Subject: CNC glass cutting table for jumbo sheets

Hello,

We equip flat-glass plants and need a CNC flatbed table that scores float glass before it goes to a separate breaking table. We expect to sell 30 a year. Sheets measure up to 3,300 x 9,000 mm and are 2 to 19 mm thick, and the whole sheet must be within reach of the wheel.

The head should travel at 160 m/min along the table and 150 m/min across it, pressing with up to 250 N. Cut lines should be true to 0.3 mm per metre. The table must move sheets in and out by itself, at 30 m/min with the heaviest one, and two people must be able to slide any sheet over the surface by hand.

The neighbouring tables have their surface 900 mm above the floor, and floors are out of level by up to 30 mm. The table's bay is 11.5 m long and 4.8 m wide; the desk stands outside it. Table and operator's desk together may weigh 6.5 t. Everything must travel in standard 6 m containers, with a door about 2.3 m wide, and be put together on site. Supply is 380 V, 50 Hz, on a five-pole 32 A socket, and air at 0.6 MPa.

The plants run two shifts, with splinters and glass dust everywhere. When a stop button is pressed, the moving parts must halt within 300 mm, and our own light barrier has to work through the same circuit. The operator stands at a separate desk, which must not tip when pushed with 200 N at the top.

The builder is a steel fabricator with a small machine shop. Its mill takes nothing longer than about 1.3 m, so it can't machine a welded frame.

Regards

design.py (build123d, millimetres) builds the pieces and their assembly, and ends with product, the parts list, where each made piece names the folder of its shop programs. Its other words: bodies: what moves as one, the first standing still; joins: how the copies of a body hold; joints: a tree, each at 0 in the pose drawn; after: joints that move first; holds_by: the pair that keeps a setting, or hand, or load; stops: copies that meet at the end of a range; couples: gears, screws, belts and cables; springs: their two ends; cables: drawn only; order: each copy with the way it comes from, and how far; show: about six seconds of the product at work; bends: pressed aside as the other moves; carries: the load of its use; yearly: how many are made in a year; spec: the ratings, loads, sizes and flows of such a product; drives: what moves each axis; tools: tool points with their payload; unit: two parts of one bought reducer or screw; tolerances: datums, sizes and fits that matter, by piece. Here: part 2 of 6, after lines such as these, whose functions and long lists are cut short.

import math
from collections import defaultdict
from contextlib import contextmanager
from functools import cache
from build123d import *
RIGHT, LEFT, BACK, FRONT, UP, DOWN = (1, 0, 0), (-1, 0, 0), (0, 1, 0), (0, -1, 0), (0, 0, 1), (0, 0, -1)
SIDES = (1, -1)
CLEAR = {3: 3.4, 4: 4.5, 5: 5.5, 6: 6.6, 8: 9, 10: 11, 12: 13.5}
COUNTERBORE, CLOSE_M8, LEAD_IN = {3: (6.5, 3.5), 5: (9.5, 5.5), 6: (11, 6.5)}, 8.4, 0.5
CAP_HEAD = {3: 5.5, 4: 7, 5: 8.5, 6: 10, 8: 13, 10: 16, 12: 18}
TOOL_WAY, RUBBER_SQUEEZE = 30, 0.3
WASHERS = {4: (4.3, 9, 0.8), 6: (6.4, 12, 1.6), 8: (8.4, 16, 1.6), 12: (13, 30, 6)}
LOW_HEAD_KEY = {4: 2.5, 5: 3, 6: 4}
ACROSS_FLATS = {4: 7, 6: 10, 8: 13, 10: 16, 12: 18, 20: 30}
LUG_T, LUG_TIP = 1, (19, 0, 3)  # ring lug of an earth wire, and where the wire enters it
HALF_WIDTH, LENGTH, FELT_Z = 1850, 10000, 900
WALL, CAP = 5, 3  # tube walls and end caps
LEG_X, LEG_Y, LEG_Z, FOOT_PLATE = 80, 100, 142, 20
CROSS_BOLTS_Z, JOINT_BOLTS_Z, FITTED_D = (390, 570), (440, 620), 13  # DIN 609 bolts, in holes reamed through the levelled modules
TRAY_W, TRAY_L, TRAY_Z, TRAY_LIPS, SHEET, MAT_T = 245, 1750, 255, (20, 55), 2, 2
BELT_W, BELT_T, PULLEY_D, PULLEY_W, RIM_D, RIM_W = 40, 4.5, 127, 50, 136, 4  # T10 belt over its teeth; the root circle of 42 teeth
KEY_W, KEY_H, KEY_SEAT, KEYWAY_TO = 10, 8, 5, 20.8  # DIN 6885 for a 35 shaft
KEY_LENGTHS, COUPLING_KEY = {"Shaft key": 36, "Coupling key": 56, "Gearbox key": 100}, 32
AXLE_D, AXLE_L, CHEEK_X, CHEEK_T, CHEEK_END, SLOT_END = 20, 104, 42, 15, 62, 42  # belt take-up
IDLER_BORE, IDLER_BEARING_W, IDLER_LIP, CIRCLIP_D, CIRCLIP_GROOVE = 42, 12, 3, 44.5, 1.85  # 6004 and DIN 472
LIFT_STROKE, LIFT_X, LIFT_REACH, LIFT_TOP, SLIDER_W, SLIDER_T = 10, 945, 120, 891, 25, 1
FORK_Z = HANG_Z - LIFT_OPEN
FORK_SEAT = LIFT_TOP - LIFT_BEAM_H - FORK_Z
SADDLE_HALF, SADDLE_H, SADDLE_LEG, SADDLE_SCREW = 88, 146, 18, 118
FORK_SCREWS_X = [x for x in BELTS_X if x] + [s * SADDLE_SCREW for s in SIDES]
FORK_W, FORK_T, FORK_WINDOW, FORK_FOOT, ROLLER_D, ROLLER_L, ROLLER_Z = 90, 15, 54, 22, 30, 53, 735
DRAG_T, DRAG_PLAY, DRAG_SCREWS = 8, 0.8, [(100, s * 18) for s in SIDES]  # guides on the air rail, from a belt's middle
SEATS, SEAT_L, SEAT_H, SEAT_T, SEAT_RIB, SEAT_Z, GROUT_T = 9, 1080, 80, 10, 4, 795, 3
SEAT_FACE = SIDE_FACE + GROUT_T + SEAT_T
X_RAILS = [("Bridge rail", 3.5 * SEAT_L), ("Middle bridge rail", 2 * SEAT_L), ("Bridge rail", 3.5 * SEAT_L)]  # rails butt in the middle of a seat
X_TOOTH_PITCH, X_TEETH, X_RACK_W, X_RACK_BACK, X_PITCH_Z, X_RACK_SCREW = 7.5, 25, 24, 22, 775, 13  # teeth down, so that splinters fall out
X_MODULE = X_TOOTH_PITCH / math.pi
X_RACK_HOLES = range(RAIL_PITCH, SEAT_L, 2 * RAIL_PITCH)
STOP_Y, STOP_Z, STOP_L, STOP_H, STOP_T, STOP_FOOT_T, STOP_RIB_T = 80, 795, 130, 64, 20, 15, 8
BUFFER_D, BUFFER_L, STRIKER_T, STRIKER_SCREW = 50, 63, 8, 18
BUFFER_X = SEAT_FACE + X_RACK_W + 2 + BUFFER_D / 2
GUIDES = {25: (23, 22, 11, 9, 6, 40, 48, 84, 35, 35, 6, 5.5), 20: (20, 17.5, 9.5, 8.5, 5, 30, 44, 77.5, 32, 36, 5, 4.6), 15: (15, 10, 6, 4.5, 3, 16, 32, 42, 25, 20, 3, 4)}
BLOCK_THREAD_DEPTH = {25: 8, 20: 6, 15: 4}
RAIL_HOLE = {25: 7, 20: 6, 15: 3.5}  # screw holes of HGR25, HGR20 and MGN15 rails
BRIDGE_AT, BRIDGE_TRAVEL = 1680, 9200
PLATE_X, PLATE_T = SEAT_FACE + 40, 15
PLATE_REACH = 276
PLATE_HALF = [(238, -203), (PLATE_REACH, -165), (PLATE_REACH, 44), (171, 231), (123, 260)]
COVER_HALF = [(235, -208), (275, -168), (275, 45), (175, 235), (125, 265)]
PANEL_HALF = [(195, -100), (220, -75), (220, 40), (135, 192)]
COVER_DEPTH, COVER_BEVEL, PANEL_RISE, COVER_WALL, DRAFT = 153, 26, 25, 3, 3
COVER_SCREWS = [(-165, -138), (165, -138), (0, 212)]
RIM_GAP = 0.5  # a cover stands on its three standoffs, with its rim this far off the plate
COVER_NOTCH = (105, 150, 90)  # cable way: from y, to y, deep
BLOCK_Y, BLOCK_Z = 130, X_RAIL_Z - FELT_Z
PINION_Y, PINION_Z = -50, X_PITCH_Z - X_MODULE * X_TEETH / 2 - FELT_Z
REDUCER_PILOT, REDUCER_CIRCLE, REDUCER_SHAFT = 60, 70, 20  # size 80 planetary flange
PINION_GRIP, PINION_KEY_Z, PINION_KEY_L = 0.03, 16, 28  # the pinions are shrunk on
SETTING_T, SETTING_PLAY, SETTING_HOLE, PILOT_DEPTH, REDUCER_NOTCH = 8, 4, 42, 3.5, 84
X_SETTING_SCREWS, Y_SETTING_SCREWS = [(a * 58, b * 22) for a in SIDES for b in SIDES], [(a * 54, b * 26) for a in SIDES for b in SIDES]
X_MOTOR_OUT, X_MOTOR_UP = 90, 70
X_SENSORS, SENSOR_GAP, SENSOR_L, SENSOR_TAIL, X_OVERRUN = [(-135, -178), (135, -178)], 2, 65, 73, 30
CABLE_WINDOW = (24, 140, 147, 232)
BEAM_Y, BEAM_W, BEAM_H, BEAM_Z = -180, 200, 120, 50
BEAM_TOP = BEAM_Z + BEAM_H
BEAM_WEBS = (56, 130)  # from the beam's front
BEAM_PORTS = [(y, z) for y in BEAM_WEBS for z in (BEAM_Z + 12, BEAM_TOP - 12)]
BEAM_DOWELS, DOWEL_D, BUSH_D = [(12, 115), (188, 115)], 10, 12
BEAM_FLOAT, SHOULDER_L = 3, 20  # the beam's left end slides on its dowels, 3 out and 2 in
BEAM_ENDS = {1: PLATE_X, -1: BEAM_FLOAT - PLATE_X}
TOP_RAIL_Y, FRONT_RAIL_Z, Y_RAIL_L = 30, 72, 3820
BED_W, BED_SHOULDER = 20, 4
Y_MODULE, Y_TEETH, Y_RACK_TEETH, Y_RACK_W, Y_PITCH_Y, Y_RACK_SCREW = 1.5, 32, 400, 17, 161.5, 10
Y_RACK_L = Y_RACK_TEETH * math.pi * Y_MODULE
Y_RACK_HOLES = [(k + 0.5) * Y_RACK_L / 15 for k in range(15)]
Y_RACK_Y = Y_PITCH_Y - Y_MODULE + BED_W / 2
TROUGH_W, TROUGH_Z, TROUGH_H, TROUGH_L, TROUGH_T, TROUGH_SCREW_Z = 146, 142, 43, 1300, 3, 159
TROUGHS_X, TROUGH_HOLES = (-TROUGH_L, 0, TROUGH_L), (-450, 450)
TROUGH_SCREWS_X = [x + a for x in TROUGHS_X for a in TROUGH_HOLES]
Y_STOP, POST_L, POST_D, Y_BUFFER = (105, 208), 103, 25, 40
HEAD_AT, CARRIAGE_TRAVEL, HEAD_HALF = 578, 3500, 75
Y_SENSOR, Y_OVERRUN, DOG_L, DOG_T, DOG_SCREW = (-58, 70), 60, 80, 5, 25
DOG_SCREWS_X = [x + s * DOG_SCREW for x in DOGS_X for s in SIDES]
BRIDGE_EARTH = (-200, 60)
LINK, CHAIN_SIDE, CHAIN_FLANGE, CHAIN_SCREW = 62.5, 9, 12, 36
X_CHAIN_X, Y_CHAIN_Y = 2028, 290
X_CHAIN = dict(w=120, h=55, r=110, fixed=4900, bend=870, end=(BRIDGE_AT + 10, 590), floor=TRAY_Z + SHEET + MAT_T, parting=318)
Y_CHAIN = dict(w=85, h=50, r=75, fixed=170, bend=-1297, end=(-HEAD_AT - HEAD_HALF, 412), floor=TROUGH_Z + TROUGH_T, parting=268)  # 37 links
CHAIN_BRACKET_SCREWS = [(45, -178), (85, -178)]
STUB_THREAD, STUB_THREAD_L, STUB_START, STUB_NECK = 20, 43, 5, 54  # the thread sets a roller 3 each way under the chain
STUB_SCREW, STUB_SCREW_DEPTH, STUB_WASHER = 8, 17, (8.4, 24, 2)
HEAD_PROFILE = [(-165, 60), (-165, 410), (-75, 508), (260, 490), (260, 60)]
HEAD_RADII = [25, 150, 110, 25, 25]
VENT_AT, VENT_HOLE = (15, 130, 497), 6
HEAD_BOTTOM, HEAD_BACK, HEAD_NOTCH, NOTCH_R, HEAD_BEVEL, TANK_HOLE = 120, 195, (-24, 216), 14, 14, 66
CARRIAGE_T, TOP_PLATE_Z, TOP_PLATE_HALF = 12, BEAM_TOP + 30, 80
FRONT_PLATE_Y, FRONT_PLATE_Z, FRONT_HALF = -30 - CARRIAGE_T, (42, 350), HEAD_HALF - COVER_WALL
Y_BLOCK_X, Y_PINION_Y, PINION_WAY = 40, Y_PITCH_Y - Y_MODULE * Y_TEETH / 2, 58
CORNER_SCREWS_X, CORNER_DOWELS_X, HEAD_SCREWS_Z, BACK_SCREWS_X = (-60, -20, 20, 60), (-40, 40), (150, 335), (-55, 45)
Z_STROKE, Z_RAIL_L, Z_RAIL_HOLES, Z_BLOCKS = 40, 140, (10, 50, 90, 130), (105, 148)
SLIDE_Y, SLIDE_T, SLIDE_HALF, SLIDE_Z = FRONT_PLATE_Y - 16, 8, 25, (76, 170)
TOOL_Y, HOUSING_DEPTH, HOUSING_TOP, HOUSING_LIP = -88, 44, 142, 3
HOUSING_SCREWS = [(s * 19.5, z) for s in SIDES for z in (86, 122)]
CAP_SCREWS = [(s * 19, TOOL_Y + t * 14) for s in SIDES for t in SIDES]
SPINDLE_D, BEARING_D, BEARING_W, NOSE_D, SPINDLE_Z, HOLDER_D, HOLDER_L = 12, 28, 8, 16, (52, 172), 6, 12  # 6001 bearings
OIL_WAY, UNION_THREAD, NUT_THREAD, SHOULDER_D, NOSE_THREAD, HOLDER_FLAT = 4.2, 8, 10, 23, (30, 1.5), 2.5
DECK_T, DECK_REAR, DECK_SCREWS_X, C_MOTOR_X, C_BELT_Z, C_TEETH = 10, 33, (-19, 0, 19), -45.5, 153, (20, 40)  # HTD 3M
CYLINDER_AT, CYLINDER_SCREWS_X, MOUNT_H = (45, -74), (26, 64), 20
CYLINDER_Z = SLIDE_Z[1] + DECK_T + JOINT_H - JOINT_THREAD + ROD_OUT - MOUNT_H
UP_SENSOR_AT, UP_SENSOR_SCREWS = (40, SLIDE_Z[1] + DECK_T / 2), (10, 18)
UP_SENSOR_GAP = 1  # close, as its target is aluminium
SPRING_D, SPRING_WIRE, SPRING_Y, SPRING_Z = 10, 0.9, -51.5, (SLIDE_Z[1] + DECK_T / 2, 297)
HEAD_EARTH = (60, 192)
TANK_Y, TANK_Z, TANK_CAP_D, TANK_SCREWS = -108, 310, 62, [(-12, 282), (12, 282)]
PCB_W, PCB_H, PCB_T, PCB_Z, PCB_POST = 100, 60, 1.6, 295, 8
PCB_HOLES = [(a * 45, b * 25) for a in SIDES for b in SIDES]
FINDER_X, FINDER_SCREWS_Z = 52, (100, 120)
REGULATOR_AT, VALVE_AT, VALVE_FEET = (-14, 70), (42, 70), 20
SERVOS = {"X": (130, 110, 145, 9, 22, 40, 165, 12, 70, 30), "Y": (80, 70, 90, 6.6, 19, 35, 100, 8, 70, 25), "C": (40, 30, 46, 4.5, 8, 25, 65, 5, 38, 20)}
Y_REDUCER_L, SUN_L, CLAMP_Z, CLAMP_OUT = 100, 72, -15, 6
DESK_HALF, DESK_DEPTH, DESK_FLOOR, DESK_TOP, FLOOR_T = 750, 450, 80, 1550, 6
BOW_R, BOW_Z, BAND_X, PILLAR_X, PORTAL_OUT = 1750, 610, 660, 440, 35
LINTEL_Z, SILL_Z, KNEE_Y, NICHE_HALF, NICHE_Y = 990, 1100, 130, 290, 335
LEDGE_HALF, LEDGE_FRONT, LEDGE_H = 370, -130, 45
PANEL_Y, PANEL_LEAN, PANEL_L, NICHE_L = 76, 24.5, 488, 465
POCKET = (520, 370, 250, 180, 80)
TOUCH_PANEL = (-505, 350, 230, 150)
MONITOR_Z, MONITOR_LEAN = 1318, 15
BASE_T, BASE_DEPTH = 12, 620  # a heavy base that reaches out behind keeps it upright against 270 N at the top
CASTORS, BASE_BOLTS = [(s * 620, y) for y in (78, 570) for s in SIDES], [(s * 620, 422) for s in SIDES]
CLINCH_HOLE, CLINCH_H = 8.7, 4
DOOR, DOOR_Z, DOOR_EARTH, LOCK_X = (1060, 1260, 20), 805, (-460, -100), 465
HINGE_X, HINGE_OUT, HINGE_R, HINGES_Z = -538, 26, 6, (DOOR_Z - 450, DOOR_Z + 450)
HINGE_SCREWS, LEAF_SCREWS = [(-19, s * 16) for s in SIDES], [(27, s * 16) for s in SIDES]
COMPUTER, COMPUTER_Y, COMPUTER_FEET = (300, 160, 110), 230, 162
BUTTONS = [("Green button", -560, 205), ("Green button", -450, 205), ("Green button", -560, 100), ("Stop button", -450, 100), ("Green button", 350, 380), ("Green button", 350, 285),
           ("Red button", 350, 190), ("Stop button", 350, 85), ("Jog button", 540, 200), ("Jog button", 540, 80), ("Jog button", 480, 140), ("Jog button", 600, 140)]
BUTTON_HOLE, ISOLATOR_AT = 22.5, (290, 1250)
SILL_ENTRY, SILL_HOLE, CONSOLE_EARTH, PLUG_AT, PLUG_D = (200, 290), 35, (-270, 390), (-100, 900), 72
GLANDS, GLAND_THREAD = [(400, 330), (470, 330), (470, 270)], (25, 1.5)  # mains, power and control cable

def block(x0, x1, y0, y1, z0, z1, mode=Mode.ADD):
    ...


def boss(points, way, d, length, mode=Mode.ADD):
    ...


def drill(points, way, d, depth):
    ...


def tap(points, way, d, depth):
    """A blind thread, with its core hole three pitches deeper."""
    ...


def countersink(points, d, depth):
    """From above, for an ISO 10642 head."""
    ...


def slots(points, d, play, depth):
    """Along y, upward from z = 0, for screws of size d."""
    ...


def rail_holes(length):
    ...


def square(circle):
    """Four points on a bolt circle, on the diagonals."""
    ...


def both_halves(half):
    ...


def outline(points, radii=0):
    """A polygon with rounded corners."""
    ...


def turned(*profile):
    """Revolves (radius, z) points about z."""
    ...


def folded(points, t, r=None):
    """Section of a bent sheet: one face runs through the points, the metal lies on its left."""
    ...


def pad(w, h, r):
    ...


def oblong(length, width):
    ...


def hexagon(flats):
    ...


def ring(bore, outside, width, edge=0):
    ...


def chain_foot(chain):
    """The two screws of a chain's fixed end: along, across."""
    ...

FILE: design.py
def fork(lower_half, sill, screws_x):
    """Straddles the belt's return run; its window begins at sill."""
    with BuildPart() as part:
        extrude(outline(both_halves(lower_half + [(FORK_W / 2, FORK_SEAT + 25), (BELT_W / 2 + 0.3, FORK_SEAT + 25), (BELT_W / 2 + 0.3, FORK_SEAT)]), 3), FORK_T / 2, both=True)
        extrude(outline(both_halves([(FORK_WINDOW / 2, sill), (FORK_WINDOW / 2, FORK_SEAT - 18)]), 6), FORK_T, both=True, mode=Mode.SUBTRACT)
        drill([(x, 0, 0) for x in screws_x], BACK, CLEAR[6], FORK_FOOT)
        drill([(FORK_W / 2, ROLLER_Z - FORK_Z, 0)], LEFT, CLOSE_M8, FORK_W / 2)
        drill([(-FORK_W / 2, ROLLER_Z - FORK_Z, 0)], RIGHT, 8, FORK_W / 2)
    return part.part


def make_lift_fork():
    return fork([(FORK_W / 2, 0)], FORK_FOOT, [0])


def make_middle_fork():
    """Stands astride the inner long rails."""
    outside, toe, back = SADDLE_HALF + SADDLE_LEG, SADDLE_SCREW + 10, SADDLE_H + 25
    return fork([(SADDLE_HALF, SADDLE_H), (SADDLE_HALF, 0), (toe, 0), (toe, FORK_FOOT), (outside, FORK_FOOT), (outside, back), (FORK_W / 2, back)], back, FORK_SCREWS_X[-2:])


def make_drag_guide():
    """Takes a belt's drag from a fork's leg, just under the beam, into the air rail. x from the belt's middle, y from the rail's"""
    mouth, leg_y, half = FORK_WINDOW / 2 + 3, -LIFT_REACH, (FORK_T + DRAG_PLAY) / 2
    with BuildPart() as part:
        extrude(outline([(mouth, leg_y - 26), (72, leg_y - 26), (113, -40), (113, 36), (80, 36), (mouth, leg_y + 30)], 3), DRAG_T)
        block(0, FORK_W / 2 + 3, leg_y - half, leg_y + half, 0, DRAG_T, Mode.SUBTRACT)
        slots(DRAG_SCREWS, 8, 6, DRAG_T)
    return part.part


def make_return_roller():
    return ring(8.3, ROLLER_D, ROLLER_L)


# ---------------------------------------------------------------- bridge

def block_holes(size):
    across, along = GUIDES[size][8:10]
    return [(a * along / 2, b * across / 2) for a in SIDES for b in SIDES]


X_BLOCK_SCREWS = [(s * BLOCK_Y + a, BLOCK_Z + b) for s in SIDES for a, b in block_holes(25)]
X_SETTING_SLOTS = [(PINION_Y + a, PINION_Z + b) for a, b in X_SETTING_SCREWS]
STRIKER_SCREWS = [(PLATE_X + PLATE_T / 2 - BUFFER_X, s * STRIKER_SCREW) for s in SIDES]


def make_end_plate():
    """The same plate at both ends: x along the table, y up. Reducer and pinion leave downward through the notch."""
    y0, y1, z0, z1 = CABLE_WINDOW
    holes = [(X_BLOCK_SCREWS, CLEAR[6]), ([(BEAM_Y + Y_STOP[0], Y_STOP[1])], CLEAR[8]), ([(BEAM_Y + y, z) for y, z in BEAM_PORTS], CLEAR[10]), ([(BEAM_Y + y, z) for y, z in BEAM_DOWELS], BUSH_D),
             (COVER_SCREWS + CHAIN_BRACKET_SCREWS + [BRIDGE_EARTH], 6), (X_SENSORS, 12)]
    with BuildPart() as part:
        extrude(outline(both_halves(PLATE_HALF), 40), PLATE_T)
        extrude(outline([(y0, z0), (y1, z0), (y1, z1), (y0, z1)], 8), PLATE_T, mode=Mode.SUBTRACT)
        extrude(Pos(PINION_Y, PINION_Z + (SETTING_PLAY - REDUCER_NOTCH) / 2) * pad(REDUCER_NOTCH, 2 * REDUCER_NOTCH, 40), PLATE_T, mode=Mode.SUBTRACT)
        slots(X_SETTING_SLOTS, 8, SETTING_PLAY, PLATE_T)
        for points, d in holes:
            drill([(*p, PLATE_T) for p in points], DOWN, d, PLATE_T)
        for s in SIDES:
            tap([(s * PLATE_REACH, STOP_Z - FELT_Z + b, PLATE_T / 2) for _, b in STRIKER_SCREWS], (-s, 0, 0), 6, 15)
    return part.part


def make_striker():
    """Meets the buffer's whole face, and keeps it off the cover"""
    with BuildPart() as part:
        extrude(pad(BUFFER_D, 60, 4), STRIKER_T)
        countersink([(*p, STRIKER_T) for p in STRIKER_SCREWS], 6, STRIKER_T)
    return part.part


def setting_plate(length):
    """The reducer stands against z = 0."""
    with BuildPart() as part:
        extrude(pad(length, 84, 6), SETTING_T)
        drill([(0, 0, 0)], UP, SETTING_HOLE, SETTING_T)
        drill([(0, 0, 0)], UP, REDUCER_PILOT, PILOT_DEPTH)
        countersink([(*p, SETTING_T) for p in square(REDUCER_CIRCLE)], 6, SETTING_T)
    return part.part


def make_bridge_setting_plate():
    with BuildPart() as part:
        add(setting_plate(140))
        drill([(*p, 0) for p in X_SETTING_SCREWS], UP, 8, SETTING_T)
    return part.part


def make_carriage_setting_plate():
    with BuildPart() as part:
        add(setting_plate(132))
        slots(Y_SETTING_SCREWS, 8, SETTING_PLAY, SETTING_T)
    return part.part


def make_beam():
    with BuildPart() as part:
        with BuildSketch(Plane.YZ.offset(BEAM_ENDS[-1])) as section:
            with Locations((BEAM_W / 2, BEAM_Z + BEAM_H / 2)):
                RectangleRounded(BEAM_W, BEAM_H, 5)
                Rectangle(BEAM_W - 2 * WALL, BEAM_H - 2 * WALL, mode=Mode.SUBTRACT)
            with Locations(*[(y, BEAM_Z + BEAM_H / 2) for y in BEAM_WEBS]):
                Rectangle(WALL, BEAM_H - WALL)
            aside, inward = BED_SHOULDER / 2, (Align.CENTER, Align.MAX)
            with Locations(Pos(TOP_RAIL_Y - aside, BEAM_TOP), Pos(Y_RACK_Y + aside, BEAM_TOP), Location((0, FRONT_RAIL_Z - aside), 90)):  # thread pads, and channels for the beds
                Rectangle(30, GROUT_T + 10, align=inward)
                Rectangle(BED_W + BED_SHOULDER, GROUT_T, align=inward, mode=Mode.SUBTRACT)
            with Locations(*BEAM_PORTS):
                Rectangle(16, 16)
            with Locations(*BEAM_DOWELS):
                Rectangle(20, 20)
            fillet([v for wire in section.face().inner_wires() for v in wire.vertices()], 2)
            with Locations((0, 98), (0, 145), (BEAM_W, 98)):  # face grooves
                Circle(1.5, mode=Mode.SUBTRACT)
        extrude(amount=BEAM_ENDS[1] - BEAM_ENDS[-1])
        rail_x = [x - Y_RAIL_L / 2 for x in rail_holes(Y_RAIL_L)]
        rack_x = [x - k * Y_RACK_L for k in range(2) for x in Y_RACK_HOLES]
        drill([(x, TOP_RAIL_Y, BEAM_TOP) for x in rail_x] + [(x, Y_PITCH_Y + Y_RACK_SCREW, BEAM_TOP) for x in rack_x] + [(x, Y_SENSOR[1], BEAM_TOP) for x in DOG_SCREWS_X], DOWN, 5, GROUT_T + 10)
        drill([(x, 0, FRONT_RAIL_Z) for x in rail_x], BACK, 5, GROUT_T + 10)
        drill([(x, BEAM_W, TROUGH_SCREW_Z) for x in TROUGH_SCREWS_X], FRONT, 5, WALL)
        for s, x in BEAM_ENDS.items():
            tap([(x, y, z) for y, z in BEAM_PORTS], (-s, 0, 0), 8, 22)
            drill([(x, y, z) for y, z in BEAM_DOWELS], (-s, 0, 0), DOWEL_D, 27)
    return part.part


def bed(length, holes):
    """Epoxy with a reference shoulder. The beam's three beds are cast at once against a ground master, in place of seats milled on it"""
    with BuildPart() as part:
        block(0, length, -BED_W / 2, BED_W / 2, -GROUT_T, 0)
        block(0, length, -BED_W / 2 - BED_SHOULDER, -BED_W / 2, -GROUT_T, GROUT_T)
        drill([(*p, 0) for p in holes], DOWN, CLEAR[5], GROUT_T)
    return part.part


def make_rail_bed():
    return bed(Y_RAIL_L, [(x, 0) for x in rail_holes(Y_RAIL_L)])


def make_rack_bed():
    return bed(2 * Y_RACK_L, [(x + k * Y_RACK_L, Y_RACK_Y - Y_PITCH_Y - Y_RACK_SCREW) for k in range(2) for x in Y_RACK_HOLES])


def make_chain_trough():
    with BuildPart() as part:
        extrude(Plane.YZ * folded([(0, TROUGH_H), (0, 0), (TROUGH_W, 0), (TROUGH_W, TROUGH_H)], TROUGH_T), TROUGH_L / 2, both=True)
        drill([(x, 0, TROUGH_SCREW_Z - TROUGH_Z) for x in TROUGH_HOLES], BACK, CLEAR[5], TROUGH_T)
        drill([(-a, Y_CHAIN_Y - BEAM_W + b, 0) for a, b in chain_foot(Y_CHAIN)], UP, CLEAR[4], TROUGH_T)
    return part.part


def make_limit_dog():
    with BuildPart() as part:
        block(-DOG_L / 2, DOG_L / 2, -10, 10, 0, DOG_T)
        countersink([(s * DOG_SCREW, 0, DOG_T) for s in SIDES], 5, DOG_T)
    return part.part


def make_stop_post():
    with BuildPart() as part:
        boss([(0, 0, 0)], UP, POST_D, POST_L)
        tap([(0, 0, 0)], UP, 8, 18)
        tap([(0, 0, POST_L)], DOWN, 8, 18)
    return part.part


def make_chain_bracket():
    """Hangs from the right end plate; x from the plate's inner face."""
    x, y, z = X_CHAIN_X - PLATE_X, X_CHAIN["end"][0] - BRIDGE_AT, X_CHAIN["end"][1] - FELT_Z
    with BuildPart() as part:
        extrude(Pos(0, 0, z - 45) * folded([(-CAP, y + 90), (-CAP, y), (x + 68, y), (x + 68, y + 90)], CAP), 90)
        block(-CAP, 0, y + 20, y + 90, z + 45, -168)
        extrude(Plane.XZ.offset(-y) * Pos(x, z) * pad(96, 30, 4), -CAP, mode=Mode.SUBTRACT)
        drill([(x, y, z + s * CHAIN_SCREW) for s in SIDES], BACK, CLEAR[5], CAP)
        drill([(0, a, b) for a, b in CHAIN_BRACKET_SCREWS], LEFT, CLEAR[6], CAP)
    return part.part


@cache
def end_cover_skin():
    with BuildPart() as part:
        extrude(outline(both_halves(COVER_HALF), 45), COVER_DEPTH, taper=DRAFT)
        chamfer(part.edges().group_by(Axis.Z)[-1], COVER_BEVEL)
        fillet([e for level in part.edges().filter_by(Plane.XY).group_by(Axis.Z)[1:] for e in level], 8)
        extrude(Plane.XY.offset(COVER_DEPTH) * outline(both_halves(PANEL_HALF), 30), PANEL_RISE, taper=25)
        fillet(part.edges().group_by(Axis.Z)[-1], 8)
        fillet(part.faces().filter_by(Plane.XY).sort_by(Axis.Z)[1].inner_wires()[0].edges(), 4)
    return part.part


@cache
def make_left_cover():
    with BuildPart() as part:
        add(end_cover_skin())
        offset(amount=-COVER_WALL, openings=part.faces().sort_by(Axis.Z)[0])
        split(bisect_by=Plane.XY.offset(RIM_GAP))
        drill([(*p, COVER_DEPTH) for p in COVER_SCREWS], DOWN, CLEAR[6], COVER_WALL)
    return part.part


def make_right_cover():
    with BuildPart() as part:
        add(make_left_cover())
        block(*COVER_NOTCH[:2], COVER_HALF[0][1] - 5, COVER_HALF[0][1] + 15, 0, COVER_NOTCH[2], Mode.SUBTRACT)
    return part.part


# ---------------------------------------------------------------- carriage and head

TOP_BLOCK_SCREWS = [(s * Y_BLOCK_X + a, TOP_RAIL_Y + b) for s in SIDES for a, b in block_holes(20)]
FRONT_BLOCK_SCREWS = [(s * Y_BLOCK_X + a, FRONT_RAIL_Z + b) for s in SIDES for a, b in block_holes(20)]
SLIDE_SCREWS = [(b, z + a) for z in Z_BLOCKS for a, b in block_holes(15)]
Y_SETTING_THREADS = [(a, Y_PINION_Y + b) for a, b in Y_SETTING_SCREWS]
UP_SENSOR_THREADS = [(UP_SENSOR_AT[0], UP_SENSOR_AT[1] + z) for z in UP_SENSOR_SCREWS]
VALVE_SCREWS = [(x + s * VALVE_FEET, y) for x, y in (REGULATOR_AT, VALVE_AT) for s in SIDES]
CORNER_Z = TOP_PLATE_Z + CARRIAGE_T / 2


def make_top_plate():
    t, front = CARRIAGE_T, FRONT_PLATE_Y + CARRIAGE_T
    with BuildPart() as part:
        extrude(outline(both_halves([(FRONT_HALF, front), (FRONT_HALF, -15), (TOP_PLATE_HALF, 0), (TOP_PLATE_HALF, BEAM_W)]), [0, 12, 3, 3, 3, 3, 12, 0]), t)
        drill([(0, Y_PINION_Y, t)], DOWN, PINION_WAY, t)
        drill([(*p, t) for p in TOP_BLOCK_SCREWS], DOWN, *COUNTERBORE[5])
        drill([(*p, t) for p in TOP_BLOCK_SCREWS], DOWN, CLEAR[5], t)
        drill([(*p, t) for p in Y_SETTING_THREADS], DOWN, 8, t)
        drill([(*p, t) for p in VALVE_SCREWS], DOWN, 4, t)
        drill([(*HEAD_EARTH, t)], DOWN, 6, t)
        drill([(*Y_SENSOR, t)], DOWN, 12, t)
        tap([(x, front, t / 2) for x in CORNER_SCREWS_X], BACK, 5, 15)
        drill([(x, front, t / 2) for x in CORNER_DOWELS_X], BACK, 6, 10)
        tap([(x, BEAM_W, t / 2) for x in BACK_SCREWS_X], FRONT, 5, 12)
    return part.part


def make_front_plate():
    """y is the height above the felt, z points to the front."""
    t = CARRIAGE_T
    with BuildPart() as part:
        extrude(outline(both_halves([(FRONT_HALF, z) for z in FRONT_PLATE_Z]), 3), t)
        sunk = [(*p, t) for p in FRONT_BLOCK_SCREWS] + [(x, CORNER_Z, t) for x in CORNER_SCREWS_X]
        drill(sunk, DOWN, *COUNTERBORE[5])
        drill(sunk + [(x, CYLINDER_Z + MOUNT_H / 2, t) for x in CYLINDER_SCREWS_X], DOWN, CLEAR[5], t)
        drill([(x, CORNER_Z, t) for x in CORNER_DOWELS_X], DOWN, 6, t)
        drill([(0, FRONT_PLATE_Z[0] + z, t) for z in Z_RAIL_HOLES] + [(FINDER_X, z, t) for z in FINDER_SCREWS_Z] + [(x, PCB_Z + z, t) for x, z in PCB_HOLES], DOWN, 3, t)
        drill([(*p, t) for p in UP_SENSOR_THREADS], DOWN, 3, t)
        drill([(*p, t) for p in TANK_SCREWS + [(C_MOTOR_X, SPRING_Z[1])]], DOWN, 4, t)
        for s in SIDES:
            tap([(s * FRONT_HALF, z, t / 2) for z in HEAD_SCREWS_Z], (-s, 0, 0), 4, 10)
    return part.part


def make_slide_plate():
    with BuildPart() as part:
        block(-SLIDE_HALF, SLIDE_HALF, *SLIDE_Z, 0, SLIDE_T)
        drill([(*p, SLIDE_T) for p in SLIDE_SCREWS], DOWN, *COUNTERBORE[3])
        drill([(*p, SLIDE_T) for p in SLIDE_SCREWS], DOWN, CLEAR[3], SLIDE_T)
        drill([(*p, SLIDE_T) for p in HOUSING_SCREWS], DOWN, 4, SLIDE_T)
        tap([(x, SLIDE_Z[1], SLIDE_T / 2) for x in DECK_SCREWS_X], FRONT, 4, 10)
    return part.part


def make_spindle_housing():
    """About the tool's axis, z from its underside."""
    height, half = HOUSING_TOP - SLIDE_Z[0], HOUSING_DEPTH / 2
    with BuildPart() as part:
        extrude(pad(2 * SLIDE_HALF, HOUSING_DEPTH, 1), height)
        drill([(0, 0, height)], DOWN, BEARING_D, height - HOUSING_LIP)
        chamfer(part.faces().sort_by(Axis.Z)[-1].inner_wires()[0].edges(), LEAD_IN)
        drill([(0, 0, height)], DOWN, SHOULDER_D, height)
        drill([(x, -half, z - SLIDE_Z[0]) for x, z in HOUSING_SCREWS], BACK, CLEAR[4], HOUSING_DEPTH)
        tap([(x, y - TOOL_Y, height) for x, y in CAP_SCREWS], DOWN, 3, 8)
    return part.part


def make_bearing_cap():
    with BuildPart() as part:
        extrude(pad(2 * SLIDE_HALF, HOUSING_DEPTH - 1, 2), CAP)
        drill([(0, 0, CAP)], DOWN, SHOULDER_D, CAP)
        drill([(x, y - TOOL_Y, CAP) for x, y in CAP_SCREWS], DOWN, CLEAR[3], CAP)
    return part.part


SPINDLE_L = SPINDLE_Z[1] - SPINDLE_Z[0]
SPINDLE_SHOULDER = SLIDE_Z[0] + HOUSING_LIP - SPINDLE_Z[0]
SPACER_L = HOUSING_TOP - SLIDE_Z[0] - HOUSING_LIP - 2 * BEARING_W


def make_spindle():
    r, nose = SPINDLE_D / 2, NOSE_D / 2
    with BuildPart() as part:
        turned((OIL_WAY / 2, 0), (nose - 2, 0), (nose, 2), (nose, SPINDLE_SHOULDER), (r, SPINDLE_SHOULDER), (r, SPINDLE_L - 0.8), (r - 0.8, SPINDLE_L), (OIL_WAY / 2, SPINDLE_L))
        drill([(0, 0, 0)], UP, HOLDER_D, HOLDER_L + 1)
        drill([(0, 0, SPINDLE_L)], DOWN, 5, UNION_THREAD)
        drill([(nose, 0, HOLDER_L / 2)], LEFT, 3, nose)
    return part.part


def make_inner_spacer():
    return ring(SPINDLE_D + 0.2, NOSE_D, SPACER_L)


def make_outer_spacer():
    return ring(SHOULDER_D, BEARING_D - 0.1, SPACER_L)


def make_motor_deck():
    """Tops the slide: carries the swivel servo and takes the cylinder's rod. About the tool's axis; the play of its screws sets the belt."""
    rod = (CYLINDER_AT[0], CYLINDER_AT[1] - TOOL_Y, DECK_T)
    with BuildPart() as part:
        extrude(outline([(-68, -23), (60, -23), (60, DECK_REAR), (-68, DECK_REAR)], 4), DECK_T)
        drill([(C_MOTOR_X, 0, DECK_T)], DOWN, SERVOS["C"][1], DECK_T)
        chamfer(part.faces().sort_by(Axis.Z)[-1].inner_wires()[0].edges(), LEAD_IN)
        drill([(0, 0, DECK_T)], DOWN, SHOULDER_D, DECK_T)
        drill([(C_MOTOR_X + a, b, DECK_T) for a, b in square(SERVOS["C"][2])], DOWN, 4, DECK_T)
        drill([(x, SLIDE_Y - SLIDE_T / 2 - TOOL_Y, DECK_T) for x in DECK_SCREWS_X], DOWN, CLEAR[4], DECK_T)
        drill([rod], DOWN, 10, DECK_T)
        tap([(C_MOTOR_X, DECK_REAR, DECK_T / 2)], FRONT, 4, 10)
    return part.part


def make_cylinder_mount():
    """About the cylinder's axis; M30 x 1.5 for the cylinder's nose."""
    back = FRONT_PLATE_Y - CYLINDER_AT[1]
    with BuildPart() as part:
        extrude(outline(both_halves([(25, -21), (25, back)]), [8, 0, 0, 8]), MOUNT_H)
        drill([(0, 0, MOUNT_H)], DOWN, NOSE_THREAD[0], MOUNT_H)
        tap([(x - CYLINDER_AT[0], back, MOUNT_H / 2) for x in CYLINDER_SCREWS_X], FRONT, 5, 12)
    return part.part


def make_tank_bracket():
    reach = TANK_Y - FRONT_PLATE_Y
    with BuildPart() as part:
        extrude(Plane.YZ * folded([(0, -40), (0, 0), (reach - 22, 0)], CAP), 22, both=True)
        drill([(0, reach, 0)], DOWN, 12.5, CAP)
        drill([(x, 0, z - TANK_Z) for x, z in TANK_SCREWS], FRONT, CLEAR[4], CAP)
    return part.part


def make_head_back():
    """Closes the head and draws the small chain; y from the top plate's rear edge."""
    y, z = Y_CHAIN_Y - BEAM_W, Y_CHAIN["end"][1]
    with BuildPart() as part:
        extrude(Pos(0, 0, TOP_PLATE_Z - 4) * folded([(-HEAD_HALF, 0), (HEAD_HALF, 0), (HEAD_HALF, y + 46)], CAP), 285)
        block(HEAD_HALF - CAP, HEAD_HALF, 35, y + 46, TOP_PLATE_Z - 4, Y_CHAIN["parting"] + 6, Mode.SUBTRACT)
        block(HEAD_HALF - CAP, HEAD_HALF, 35, y + 46, z + 45, 500, Mode.SUBTRACT)
        extrude(Plane.XZ * Pos(-3, z) * pad(122, 70, 6), -CAP, mode=Mode.SUBTRACT)
        extrude(Plane.YZ.offset(HEAD_HALF) * Pos(y, z) * pad(66, 30, 4), -CAP, mode=Mode.SUBTRACT)
        drill([(HEAD_HALF, y, z + s * CHAIN_SCREW) for s in SIDES], LEFT, CLEAR[5], CAP)
        drill([(x, 0, CORNER_Z) for x in BACK_SCREWS_X], BACK, CLEAR[5], CAP)
    return part.part


@cache
def head_skin():
    """One side of the head as it leaves the forming tool: x to the rear, y up, z outward."""
    with BuildPart() as part:
        extrude(outline(HEAD_PROFILE, HEAD_RADII), HEAD_HALF, taper=DRAFT)
        chamfer(part.edges().group_by(Axis.Z)[-1], HEAD_BEVEL)
        fillet([e for level in part.edges().filter_by(Plane.XY).group_by(Axis.Z)[1:] for e in level], 8)
    return part.part


@cache
def head_half():
    with BuildPart() as part:
        add(head_skin())
        offset(amount=-COVER_WALL, openings=part.faces().sort_by(Axis.Z)[0])
        block(-200, HEAD_BACK, HEAD_BOTTOM, 600, 0, 100, Mode.INTERSECT)
        extrude(outline([(HEAD_NOTCH[0], 0), HEAD_NOTCH, (300, HEAD_NOTCH[1]), (300, 0)], NOTCH_R), 100, mode=Mode.SUBTRACT)
        drill([(TANK_Y, 600, 0)], FRONT, TANK_HOLE, 200)
        drill([(FRONT_PLATE_Y + CARRIAGE_T / 2, z, HEAD_HALF) for z in HEAD_SCREWS_Z], DOWN, CLEAR[4], COVER_WALL)
    return part.part


def make_right_head_shell():
    with BuildPart() as part:
        add(head_half())
        drill([(*VENT_AT[1:], VENT_AT[0])], FRONT, VENT_HOLE, 10)
    return part.part


def make_left_head_shell():
    with BuildPart() as part:
        add(head_half())
        mirror(about=Plane.YZ, mode=Mode.REPLACE)
    return part.part


def make_head_board():
    with BuildPart() as part:
        block(-PCB_W / 2, PCB_W / 2, -PCB_H / 2, PCB_H / 2, 0, PCB_T)
        drill([(*p, 0) for p in PCB_HOLES], UP, 3.2, PCB_T)
    return part.part


# ---------------------------------------------------------------- operator's console

def bow(z, out=0, inset=0):
    """The point of the console's bowed front at height z."""
    return (BOW_R - out - math.sqrt((BOW_R - inset) ** 2 - (z - BOW_Z) ** 2), z)

def bowed_plate(top, back, out=0, inset=0):
    with BuildSketch() as sketch:
        with BuildLine():
            ThreePointArc(bow(top, out, inset), bow(BOW_Z, out, inset), bow(DESK_FLOOR, out, inset))
            Polyline(bow(DESK_FLOOR, out, inset), (back, DESK_FLOOR), (back, top), bow(top, out, inset))
        make_face()
    return sketch.sketch


def bowed_strip(low, top, out=0, t=SHEET):
    """Section of a rolled sheet, with square edges."""
    centre = Vector(BOW_R - out, BOW_Z)
    face = [Vector(*bow(z, out)) for z in (top, (low + top) / 2, low)]
    rear = [centre + (p - centre) * (1 - t / BOW_R) for p in face]
    with BuildSketch() as sketch:
        with BuildLine():
            ThreePointArc(*face)
            Line(face[2], rear[2])
            ThreePointArc(*rear[::-1])
            Line(rear[0], face[0])
        make_face()
    return sketch.sketch


def make_console_left_side():
    with BuildPart() as part:
        extrude(bowed_plate(DESK_TOP, DESK_DEPTH), SHEET, dir=UP)
    return part.part


def make_console_right_side():
    with BuildPart() as part:
        add(make_console_left_side())
        drill([(*ISOLATOR_AT, 0)], UP, BUTTON_HOLE, SHEET)
    return part.part


def make_console_band():
    with BuildPart() as part:
        extrude(Plane.YZ * bowed_strip(DESK_FLOOR, DESK_TOP - SHEET), (DESK_HALF - SHEET - BAND_X) / 2, both=True)
    return part.part


def make_console_portal():
    with BuildPart() as part:
        extrude(Plane.YZ * bowed_strip(DESK_FLOOR, SILL_Z, PORTAL_OUT), BAND_X, both=True)
        corner, centre = Vector(*bow(LINTEL_Z, PORTAL_OUT)), Vector(BOW_R - PORTAL_OUT, BOW_Z)
        past = corner + (corner - centre) * 0.1
        extrude(Plane.YZ * outline([(past.X, past.Y), (centre.X, centre.Y), (centre.X, 0), (past.X, 0)]), PILLAR_X, both=True, mode=Mode.SUBTRACT)
    return part.part


def make_pillar_cheek():
    with BuildPart() as part:
        extrude(bowed_plate(SILL_Z, KNEE_Y, PORTAL_OUT, SHEET), SHEET, dir=UP)
    return part.part


def make_panel_cheek():
    """Closes the step between the flat button panel and the bowed band."""
    low, top = SILL_Z + SHEET, DESK_TOP - 2 * SHEET
    with BuildPart() as part:
        extrude(bowed_plate(top, NICHE_Y), SHEET, dir=UP)
        extrude(outline([(-50, low), (KNEE_Y, low), (NICHE_Y - 30, top), (-50, top)]), SHEET, mode=Mode.INTERSECT)
    return part.part


def make_knee_panel():
    with BuildPart() as part:
        block(-BAND_X, BAND_X, 0, SILL_Z - DESK_FLOOR, 0, SHEET)
    return part.part


def make_console_floor():
    nose, side = bow(DESK_FLOOR, PORTAL_OUT)[0] - 1, bow(DESK_FLOOR)[0] - 1
    with BuildPart() as part:
        extrude(outline(both_halves([(PILLAR_X, KNEE_Y), (PILLAR_X, nose), (BAND_X, nose), (BAND_X, side), (DESK_HALF, side), (DESK_HALF, DESK_DEPTH)])), -FLOOR_T)
        drill([(*p, 0) for p in CASTORS[:2] + BASE_BOLTS], DOWN, CLEAR[12], FLOOR_T)
        drill([(*p, 0) for p in GLANDS], DOWN, GLAND_THREAD[0], FLOOR_T)
        drill([(*CONSOLE_EARTH, 0)], DOWN, 6, FLOOR_T)
        drill([(s * x, y, 0) for s in SIDES for x, y in ((210, 390), (COMPUTER_FEET, COMPUTER_Y))], DOWN, 4, FLOOR_T)
    return part.part


def make_console_base():
    inner, outer, nose = PILLAR_X + 5, BAND_X - 5, 52
    with BuildPart() as part:
        extrude(outline(both_halves([(inner, KNEE_Y + 5), (inner, nose), (outer, nose), (outer, BASE_DEPTH)]), 10), -BASE_T)
        extrude(Pos((GLANDS[0][0] + GLANDS[2][0]) / 2, (GLANDS[0][1] + GLANDS[2][1]) / 2) * pad(120, 110, 20), -BASE_T, mode=Mode.SUBTRACT)
        drill([(*p, 0) for p in CASTORS + BASE_BOLTS], DOWN, CLEAR[12], BASE_T)
    return part.part


HINGE_NUTS, LEAF_NUTS = ([(HINGE_X + a, z + b) for z in HINGES_Z for a, b in holes] for holes in (HINGE_SCREWS, LEAF_SCREWS))
DOOR_NUTS = [(x, z - DOOR_Z) for x, z in LEAF_NUTS] + [DOOR_EARTH]


def make_console_back():
    with BuildPart() as part:
        extrude(Plane.YZ * folded([(DESK_DEPTH, DESK_FLOOR), (DESK_DEPTH, DESK_TOP), bow(DESK_TOP)], SHEET), DESK_HALF - SHEET, both=True)
        extrude(Plane.XZ.offset(-DESK_DEPTH) * Pos(0, DOOR_Z) * pad(DOOR[0] - 80, DOOR[1] - 60, 10), SHEET, mode=Mode.SUBTRACT)
        drill([(x, DESK_DEPTH, z) for x, z in HINGE_NUTS], FRONT, CLINCH_HOLE, SHEET)
    return part.part


def pan(width, height, depth):
    """A sheet on z = 0 with its four edges folded up."""
    w, h = width / 2, height / 2
    extrude(Plane.XZ * folded([(-w, depth), (-w, 0), (w, 0), (w, depth)], SHEET), h - 3 * SHEET, both=True)
    extrude(Plane.YZ * folded([(-h, depth), (-h, 0), (h, 0), (h, depth)], SHEET), w - 3 * SHEET, both=True)


def make_console_door():
    """Vented service door"""
    with BuildPart() as part:
        pan(*DOOR)
        with BuildSketch(), GridLocations(1, 910, 1, 2), GridLocations(140, 20, 3, 4):
            SlotOverall(110, 6)
        extrude(amount=SHEET, mode=Mode.SUBTRACT)
        drill([(*p, 0) for p in DOOR_NUTS], UP, CLINCH_HOLE, SHEET)
        drill([(LOCK_X, 0, 0)], UP, BUTTON_HOLE, SHEET)
    return part.part


def make_console_sill():
    with BuildPart() as part:
        front = bow(SILL_Z, PORTAL_OUT)[0]
        extrude(outline(both_halves([(BAND_X, front), (BAND_X, KNEE_Y + 10), (NICHE_HALF + 10, KNEE_Y + 10), (NICHE_HALF + 10, NICHE_Y + 10)])), SHEET)
        drill([(*SILL_ENTRY, 0)], UP, SILL_HOLE, SHEET)
    return part.part


def make_console_ledge():
    relief = 3 * SHEET
    with BuildPart() as part:
        extrude(Plane.YZ * folded([(PANEL_Y - 8, 0), (LEDGE_FRONT, 0), (LEDGE_FRONT, -LEDGE_H)], SHEET), LEDGE_HALF - relief, both=True)
        extrude(Plane.XZ.offset(-18) * folded([(LEDGE_HALF, -LEDGE_H), (LEDGE_HALF, 0), (-LEDGE_HALF, 0), (-LEDGE_HALF, -LEDGE_H)], SHEET), 18 - LEDGE_FRONT - relief)
    return part.part


def make_button_panel():
    """y runs up the slope, the face is z = 0."""
    with BuildPart() as part:
        extrude(outline(both_halves([(NICHE_HALF, NICHE_L), (NICHE_HALF, 0), (BAND_X - SHEET, 0), (BAND_X - SHEET, PANEL_L)])), -SHEET)
        extrude(Pos(*POCKET[:2]) * pad(POCKET[2] - 2 * SHEET, POCKET[3] - 2 * SHEET, 2), -SHEET, mode=Mode.SUBTRACT)
        drill([(u, v, 0) for _, u, v in BUTTONS] + [(*TOUCH_PANEL[:2], 0)], DOWN, BUTTON_HOLE, SHEET)
        drill([(TOUCH_PANEL[0] + s * 90, TOUCH_PANEL[1], 0) for s in SIDES], DOWN, CLEAR[4], SHEET)
    return part.part


def make_console_pocket():
    with BuildPart() as part:
        pan(*POCKET[2:])
    return part.part


def make_screen_niche():
    half, height = NICHE_HALF, DESK_TOP - SILL_Z - 2 * SHEET
    with BuildPart() as part:
        extrude(folded([(half, PANEL_Y), (half, NICHE_Y + SHEET), (-half, NICHE_Y + SHEET), (-half, PANEL_Y)], SHEET), height)
        slope = [(PANEL_Y + 3, 0), (PANEL_Y + 3 + height * math.tan(math.radians(PANEL_LEAN)), height), (0, height), (0, 0)]
        extrude(Plane.YZ * outline(slope), half, both=True, mode=Mode.SUBTRACT)
        drill([(a * 50, NICHE_Y, MONITOR_Z - SILL_Z - SHEET + b * 50) for a in SIDES for b in SIDES], BACK, CLEAR[4], SHEET)  # VESA 100
    return part.part


# ---------------------------------------------------------------- standard parts

def cap_screw(d, length):
    with BuildPart() as part:
        turned((0, -length), (d / 2, -length), (d / 2, 0), (CAP_HEAD[d] / 2, 0), (CAP_HEAD[d] / 2, d), (0, d))
        extrude(Pos(0, 0, d) * hexagon({3: 2.5, 4: 3, 5: 4, 6: 5}.get(d, d - 2)), -0.55 * d, mode=Mode.SUBTRACT)
    return part.part


def button_screw(d, length):
    r, h = {4: (3.8, 2.2), 5: (4.75, 2.75), 6: (5.25, 3.3)}[d]
    with BuildPart() as part:
        turned((0, -length), (d / 2, -length), (d / 2, 0), (r, 0), (r, 0.15 * h), (0.9 * r, 0.4 * h), (0.45 * r, h), (0, h))
        extrude(Pos(0, 0, h) * hexagon(LOW_HEAD_KEY[d]), -0.6 * h, mode=Mode.SUBTRACT)
    return part.part


def countersunk_screw(d, length):
    with BuildPart() as part:
        turned((0, -length), (d / 2, -length), (d / 2, -0.62 * d), (1.12 * d, 0), (0, 0))
        extrude(hexagon(LOW_HEAD_KEY[d]), -0.44 * d, mode=Mode.SUBTRACT)
    return part.part


def hex_bolt(d, length):
    with BuildPart() as part:
        extrude(hexagon(ACROSS_FLATS[d]), {8: 5.3, 10: 6.4, 12: 7.5}[d])
        boss([(0, 0, 0)], DOWN, d, length)
    return part.part


def set_screw(d, length):
    with BuildPart() as part:
        boss([(0, 0, 0)], DOWN, d, length)
        extrude(hexagon(d / 2), -0.39 * length, mode=Mode.SUBTRACT)
    return part.part


def nut(d, height, flats=None):
    with BuildPart() as part:
        extrude(hexagon(flats or ACROSS_FLATS[d]), height)
        drill([(0, 0, 0)], UP, d, height)
    return part.part


def dowel(d, length):
    with BuildPart() as part:
        boss([(0, 0, 0)], UP, d, length)
        chamfer(part.edges().filter_by(GeomType.CIRCLE), d / 10)
    return part.part


def key(width, height, length):
    with BuildPart() as part:
        extrude(oblong(length, width), height)
    return part.part


def make_fitted_bolt():
    with BuildPart() as part:
        add(hex_bolt(12, 30))
        boss([(0, 0, 0)], DOWN, FITTED_D, 2 * WALL - 0.5)
    return part.part


def make_shoulder_screw():
    """Its shoulder seats on z = 0."""
    with BuildPart() as part:
        turned((0, -13), (4, -13), (4, 0), (5, 0), (5, SHOULDER_L), (8, SHOULDER_L), (8, SHOULDER_L + 7), (0, SHOULDER_L + 7))
        extrude(Pos(0, 0, SHOULDER_L + 7) * hexagon(5), -4, mode=Mode.SUBTRACT)
    return part.part


def make_dowel_bush():
    """Pressed in, reamed together with the beam's dowel hole, and then opened to E8, so that the m6 dowel slides"""
    return ring(DOWEL_D + 0.03, BUSH_D + 0.04, PLATE_T, 0.3)


def make_earth_lug():
    with BuildPart() as part:
        add(ring(*WASHERS[6][:2], LUG_T))
        block(4, 11, -2.5, 2.5, 0, LUG_T)
        boss([LUG_TIP], LEFT, 5.8, 10)
    return part.part


def make_earth_nut():
    return nut(6, 5.2)


def make_post_nut():
    return nut(4, 2)


def make_slot_washer():
    return ring(*WASHERS[8])


def make_frame_nut():
    return nut(12, 10.8)


def make_chain_nut():
    return nut(4, 3.2)


def make_axle_nut():
    return nut(STUB_THREAD, 18)


def make_axle_washer():
    return ring(*STUB_WASHER)


def make_cover_washer():
    return ring(*WASHERS[6])


def make_head_washer():
    return ring(*WASHERS[4])


def make_pillow_washer():
    return ring(*WASHERS[12])


def make_weld_nut():
    return nut(12, 12, 19)


def make_clinch_nut():
    with BuildPart() as part:
        turned((3, -0.9), (CLINCH_HOLE / 2, -0.9), (CLINCH_HOLE / 2, 0), (5.5, 0), (5.5, 4), (3, 4))
    return part.part


def make_hole_plug():
    """Shuts a leg's tool way, and keeps the cushion air in"""
    r = TOOL_WAY / 2 + RUBBER_SQUEEZE
    with BuildPart() as part:
        turned((0, 0), (r - 2, 0), (r - 2, -7), (r - 1, -7), (r, -WALL), (r, 0), (r + 2, 0), (r + 1, 1.5), (0, 1.5))
    return part.part


def make_grommet():
    r = SILL_HOLE / 2 + RUBBER_SQUEEZE
    with BuildPart() as part:
        turned((r - 2, -5), (r - 1, -5), (r, -3), (r, 0), (r + 3, 0), (r + 2, 2), (r - 2, 2))
    return part.part


def make_cable_gland():
    with BuildPart() as part:
        turned((7, -8), (GLAND_THREAD[0] / 2, -8), (GLAND_THREAD[0] / 2, 9), (15, 9), (15, 21), (10, 26), (7, 26))
        add(nut(14, 5, 30))
    return part.part


def make_jack_nut():
    return nut(8, 6.8)


def make_fine_nut():
    return nut(12, 6)


def make_rod_nut():
    return nut(10, 5)


def make_button_nut():
    return nut(22, 6, 28)


def standoff(d, flats, length, depth):
    with BuildPart() as part:
        extrude(hexagon(flats), length)
        boss([(0, 0, 0)], DOWN, d, 2 * d)
        drill([(0, 0, length)], DOWN, d, depth)
    return part.part


def make_cover_standoff():
    return standoff(6, 10, COVER_DEPTH - COVER_WALL, 14)


def make_board_standoff():
    return standoff(3, 5.5, PCB_POST, 6)


def make_beam_dowel():
    return dowel(DOWEL_D, 40)


def make_carriage_dowel():
    return dowel(6, 20)


def make_shaft_key():
    return key(KEY_W, KEY_H, KEY_LENGTHS["Shaft key"])


def make_coupling_key():
    return key(KEY_W, KEY_H, KEY_LENGTHS["Coupling key"])


def make_gearbox_key():
    return key(KEY_W, KEY_H, KEY_LENGTHS["Gearbox key"])


def make_pinion_key():
    return key(6, 6, PINION_KEY_L)


def make_idler_bearing_inner():
    return ring(AXLE_D, 27, IDLER_BEARING_W)


def make_idler_bearing_outer():
    return ring(27.1, IDLER_BORE, IDLER_BEARING_W)


def make_spindle_bearing_inner():
    return ring(SPINDLE_D, 17.1, BEARING_W)


def make_spindle_bearing_outer():
    return ring(17.2, BEARING_D, BEARING_W)


def make_circlip():
    with BuildPart() as part:
        add(ring(37, CIRCLIP_D, 1.75))
        block(0, 25, -3, 3, 0, 2, Mode.SUBTRACT)
    return part.part


def make_levelling_foot():
    """Sets the felt 50 up or down; with its locknut"""
    seat = LEG_Z - FOOT_PLATE
    with BuildPart() as part:
        turned((0, 0), (35, 0), (35, 8), (16, 20), (10, 20), (10, 200), (0, 200))
        extrude(Pos(0, 0, seat) * hexagon(ACROSS_FLATS[20]), -16)
    return part.part


def buffer(d, length, stud):
    with BuildPart() as part:
        boss([(0, 0, 0)], UP, d, length)
        chamfer(part.edges().sort_by(Axis.Z)[-1], 2)
        boss([(0, 0, 0)], DOWN, stud, 15)
    return part.part


def make_bridge_buffer():
    return buffer(BUFFER_D, BUFFER_L, 10)


def make_carriage_buffer():
    return buffer(40, Y_BUFFER, 8)


def make_proximity_switch():
    """Sensing face at z = 0."""
    with BuildPart() as part:
        turned((0, 0), (6, 0), (6, SENSOR_L), (4, SENSOR_L), (4, SENSOR_TAIL), (0, SENSOR_TAIL))
    return part.part


UP_SENSOR_T = FRONT_PLATE_Y - TOOL_Y - DECK_REAR - UP_SENSOR_GAP


def make_slide_sensor():
    """Sees the motor deck's edge when the wheel is up; y from its sensing spot."""
    with BuildPart() as part:
        extrude(Pos(0, 8) * pad(12, 28, 1), UP_SENSOR_T)
        drill([(0, y, 0) for y in UP_SENSOR_SCREWS], UP, CLEAR[3], UP_SENSOR_T)
    return part.part


def make_lift_sensor():
    """Sees a lift piston's magnet when the belts are down."""
    with BuildPart() as part:
        extrude(Pos(0, -9) * pad(10, 28, 1), 6)
        drill([(0, 0, 0)], UP, CLEAR[3], 6)
    return part.part


def make_sheet_sensor():
    with BuildPart() as part:
        boss([(0, 0, 16)], DOWN, 12, 50)
        extrude(hexagon(17), 4)
    return part.part


# ---------------------------------------------------------------- guides, racks and servo drives

def guide_rail(size, length, holes):
    """Along x, standing on z = 0."""
    w, h, bore, sink = GUIDES[size][:4]
    with BuildPart() as part:
        extrude(Plane.YZ * outline(both_halves([(w / 2, 0), (w / 2, 0.4 * h), (0.38 * w, 0.5 * h), (0.38 * w, 0.65 * h), (w / 2, 0.75 * h), (w / 2, h)])), length)
        drill([(x, 0, h) for x in holes], DOWN, bore, sink)
        drill([(x, 0, h) for x in holes], DOWN, RAIL_HOLE[size], h)
    return part.part


def guide_block(size):
    w, h, _, _, _, height, width, length, _, _, thread, gap = GUIDES[size]
    play = 0.03
    way = [(w / 2 + play, 0), (w / 2 + play, 0.4 * h + play), (0.38 * w + play, 0.5 * h + play), (0.38 * w + play, 0.65 * h - play), (w / 2 + play, 0.75 * h - play), (w / 2 + play, h + play)]
    with BuildPart() as part:
        block(-0.35 * length, 0.35 * length, -width / 2, width / 2, gap, height)
        block(-length / 2, length / 2, 0.5 - width / 2, width / 2 - 0.5, gap, height - 1)  # end caps and wipers
        extrude(Plane.YZ * outline(both_halves(way)), length, both=True, mode=Mode.SUBTRACT)
        drill([(*p, height) for p in block_holes(size)], DOWN, thread, BLOCK_THREAD_DEPTH[size])
    return part.part


def make_bridge_rail():
    return guide_rail(25, X_RAILS[0][1], rail_holes(X_RAILS[0][1]))


def make_middle_bridge_rail():
    return guide_rail(25, X_RAILS[1][1], rail_holes(X_RAILS[1][1]))


def make_bridge_block():
    return guide_block(25)


def make_carriage_rail():
    return guide_rail(20, Y_RAIL_L, rail_holes(Y_RAIL_L))


def make_carriage_block():
    return guide_block(20)


def make_slide_rail():
    return guide_rail(15, Z_RAIL_L, Z_RAIL_HOLES)


def make_slide_block():
    return guide_block(15)


FLANK = math.radians(20)


def rack(module, teeth, width, back, holes, screw_line, d):
    """Along x from the middle of a gap; the teeth point to +y from the pitch line y = 0."""
    pitch = math.pi * module
    tip, root = pitch / 4 - module * math.tan(FLANK), pitch / 4 + 1.25 * module * math.tan(FLANK)
    edge = [((k + 0.5) * pitch + x, y * module) for k in range(teeth) for x, y in ((-root, -1.25), (-tip, 1), (tip, 1), (root, -1.25))]
    with BuildPart() as part:
        corners = [(0, -back), (teeth * pitch, -back), (teeth * pitch, -1.25 * module), *edge[::-1], (0, -1.25 * module)]
        extrude(Face(Wire.make_polygon(corners)), width, dir=UP, clean=False)
        with Locations(*[(x, -screw_line, width) for x in holes]):
            CounterBoreHole(CLEAR[d] / 2, CAP_HEAD[d] / 2 + 0.5, d + 1, width)
    return part.part


def make_bridge_rack():
    return rack(X_MODULE, round(SEAT_L / X_TOOTH_PITCH), X_RACK_W, X_RACK_BACK, X_RACK_HOLES, X_RACK_SCREW, 6)


def make_carriage_rack():
    return rack(Y_MODULE, Y_RACK_TEETH, Y_RACK_W, BED_W - Y_MODULE, Y_RACK_HOLES, Y_RACK_SCREW, 5)


def pinion(module, teeth, width, hub):
    """A tooth and the keyway point to +x."""
    r = module * teeth / 2
    base = r * math.cos(FLANK)
    involute = lambda radius: math.tan(a := math.acos(min(base / radius, 1))) - a
    flank = [(q, (math.pi * module / 4 - 0.04) / r + involute(r) - involute(q)) for q in (r + k * module for k in (-1.25, -0.8, -0.4, 0, 0.5, 1))]
    tooth = [(q, -a) for q, a in flank] + flank[::-1]
    with BuildPart() as part:
        points = [(q * math.cos(a + k * math.tau / teeth), q * math.sin(a + k * math.tau / teeth)) for k in range(teeth) for q, a in tooth]
        extrude(Face(Wire.make_polygon(points)), width, dir=UP)
        boss([(0, 0, width)], UP, 36, hub)
        drill([(0, 0, 0)], UP, REDUCER_SHAFT - PINION_GRIP, width + hub)
        block(0, 12.8, -3, 3, 0, width + hub, Mode.SUBTRACT)
    return part.part


def make_bridge_pinion():
    return pinion(X_MODULE, X_TEETH, X_RACK_W, 10)


def make_carriage_pinion():
    return pinion(Y_MODULE, Y_TEETH, Y_RACK_W, 10)


def reducer_output(length, reach):
    """z from the shaft's end; carrier and gears are left plain"""
    with BuildPart() as part:
        turned((0, 0), (9.5, 0), (10, 0.5), (10, length - 5), (12.5, length - 5), (12.5, length + 10), (20, length + 10), (20, length + 25), (10, length + 25), (10, length + reach), (0, length + reach))
        extrude(Plane(origin=(6.5, 0, PINION_KEY_Z), x_dir=UP, z_dir=RIGHT) * oblong(PINION_KEY_L, 6), 6, mode=Mode.SUBTRACT)
    return part.part


X_SHAFT_L = PLATE_X - SEAT_FACE - 1
Y_REDUCER_Z = TOP_PLATE_Z + CARRIAGE_T + SETTING_T
Y_SHAFT_L = Y_REDUCER_Z - BEAM_TOP - 1


def make_bridge_reducer_output():
    return reducer_output(X_SHAFT_L, X_MOTOR_OUT - 10.5)


def make_carriage_reducer_output():
    return reducer_output(Y_SHAFT_L, Y_REDUCER_L - SUN_L - 0.5)


def reducer_faces(motor, at, way, screw):
    """Output pilot, threads and room at z = 0, and the motor's seat."""
    _, pilot, circle, _, shaft, shaft_l = SERVOS[motor][:6]
    boss([(0, 0, 0)], DOWN, REDUCER_PILOT - 0.04, 3)
    drill([(*p, 0) for p in square(REDUCER_CIRCLE)], UP, 6, 14)
    drill([(0, 0, -3)], UP, 25.1, 14)
    drill([(0, 0, 9.95)], UP, 40.1, 15.1)
    seat = Plane(origin=at, x_dir=RIGHT, z_dir=way)
    drill([at], -seat.z_dir, pilot, 4)
    drill([at], -seat.z_dir, shaft + 34, 24)
    drill([at], -seat.z_dir, shaft + 14.1, shaft_l + 5.05)
    drill([at], -seat.z_dir, 22, SUN_L + 9)
    drill([(0, 0, 0)], UP, 22, X_MOTOR_OUT)
    drill([seat.from_local_coords((shaft / 2 + CLAMP_OUT, 0, CLAMP_Z))], -seat.y_dir, 10, 70)  # the key's way to the clamp screw
    drill([seat.from_local_coords(p) for p in square(circle)], -seat.z_dir, screw, 15)


def make_bridge_reducer():
    """Output along -z, the motor on top (+y)."""
    with BuildPart() as part:
        boss([(0, 0, 0)], UP, 80, X_MOTOR_OUT)
        extrude(Pos(0, 0, X_MOTOR_OUT) * pad(82, 82, 8), 41, both=True)
        boss([(0, 41, X_MOTOR_OUT)], BACK, 80, 14)
        extrude(Plane.XZ.offset(-X_MOTOR_UP) * Pos(0, X_MOTOR_OUT) * pad(130, 130, 10), 15)
        reducer_faces("X", (0, X_MOTOR_UP, X_MOTOR_OUT), BACK, 8)
    return part.part


def make_carriage_reducer():
    with BuildPart() as part:
        boss([(0, 0, 0)], UP, 80, Y_REDUCER_L - 25)
        extrude(Pos(0, 0, Y_REDUCER_L) * pad(82, 82, 6), -25)
        reducer_faces("Y", (0, 0, Y_REDUCER_L), UP, 6)
    return part.part


def reducer_input(motor):
    """Slit clamp hub and sun gear, below the motor's flange."""
    shaft, length = SERVOS[motor][4:6]
    screw = (shaft / 2 + CLAMP_OUT, -CLAMP_OUT, CLAMP_Z)
    with BuildPart() as part:
        boss([(0, 0, -8)], DOWN, shaft + 30, 14)
        boss([(0, 0, -8)], DOWN, shaft + 14, length - 3)
        boss([(0, 0, -SUN_L)], UP, 20, SUN_L - length)
        drill([(0, 0, 0)], DOWN, shaft, length + 1)
        block(0, shaft + 15, -0.75, 0.75, -length, 0, Mode.SUBTRACT)
        drill([screw], FRONT, 9.5, 30)
        drill([screw], BACK, CLEAR[5], CLAMP_OUT)
        drill([screw], BACK, 5, 30)
    return part.part


def make_bridge_reducer_input():
    return reducer_input("X")
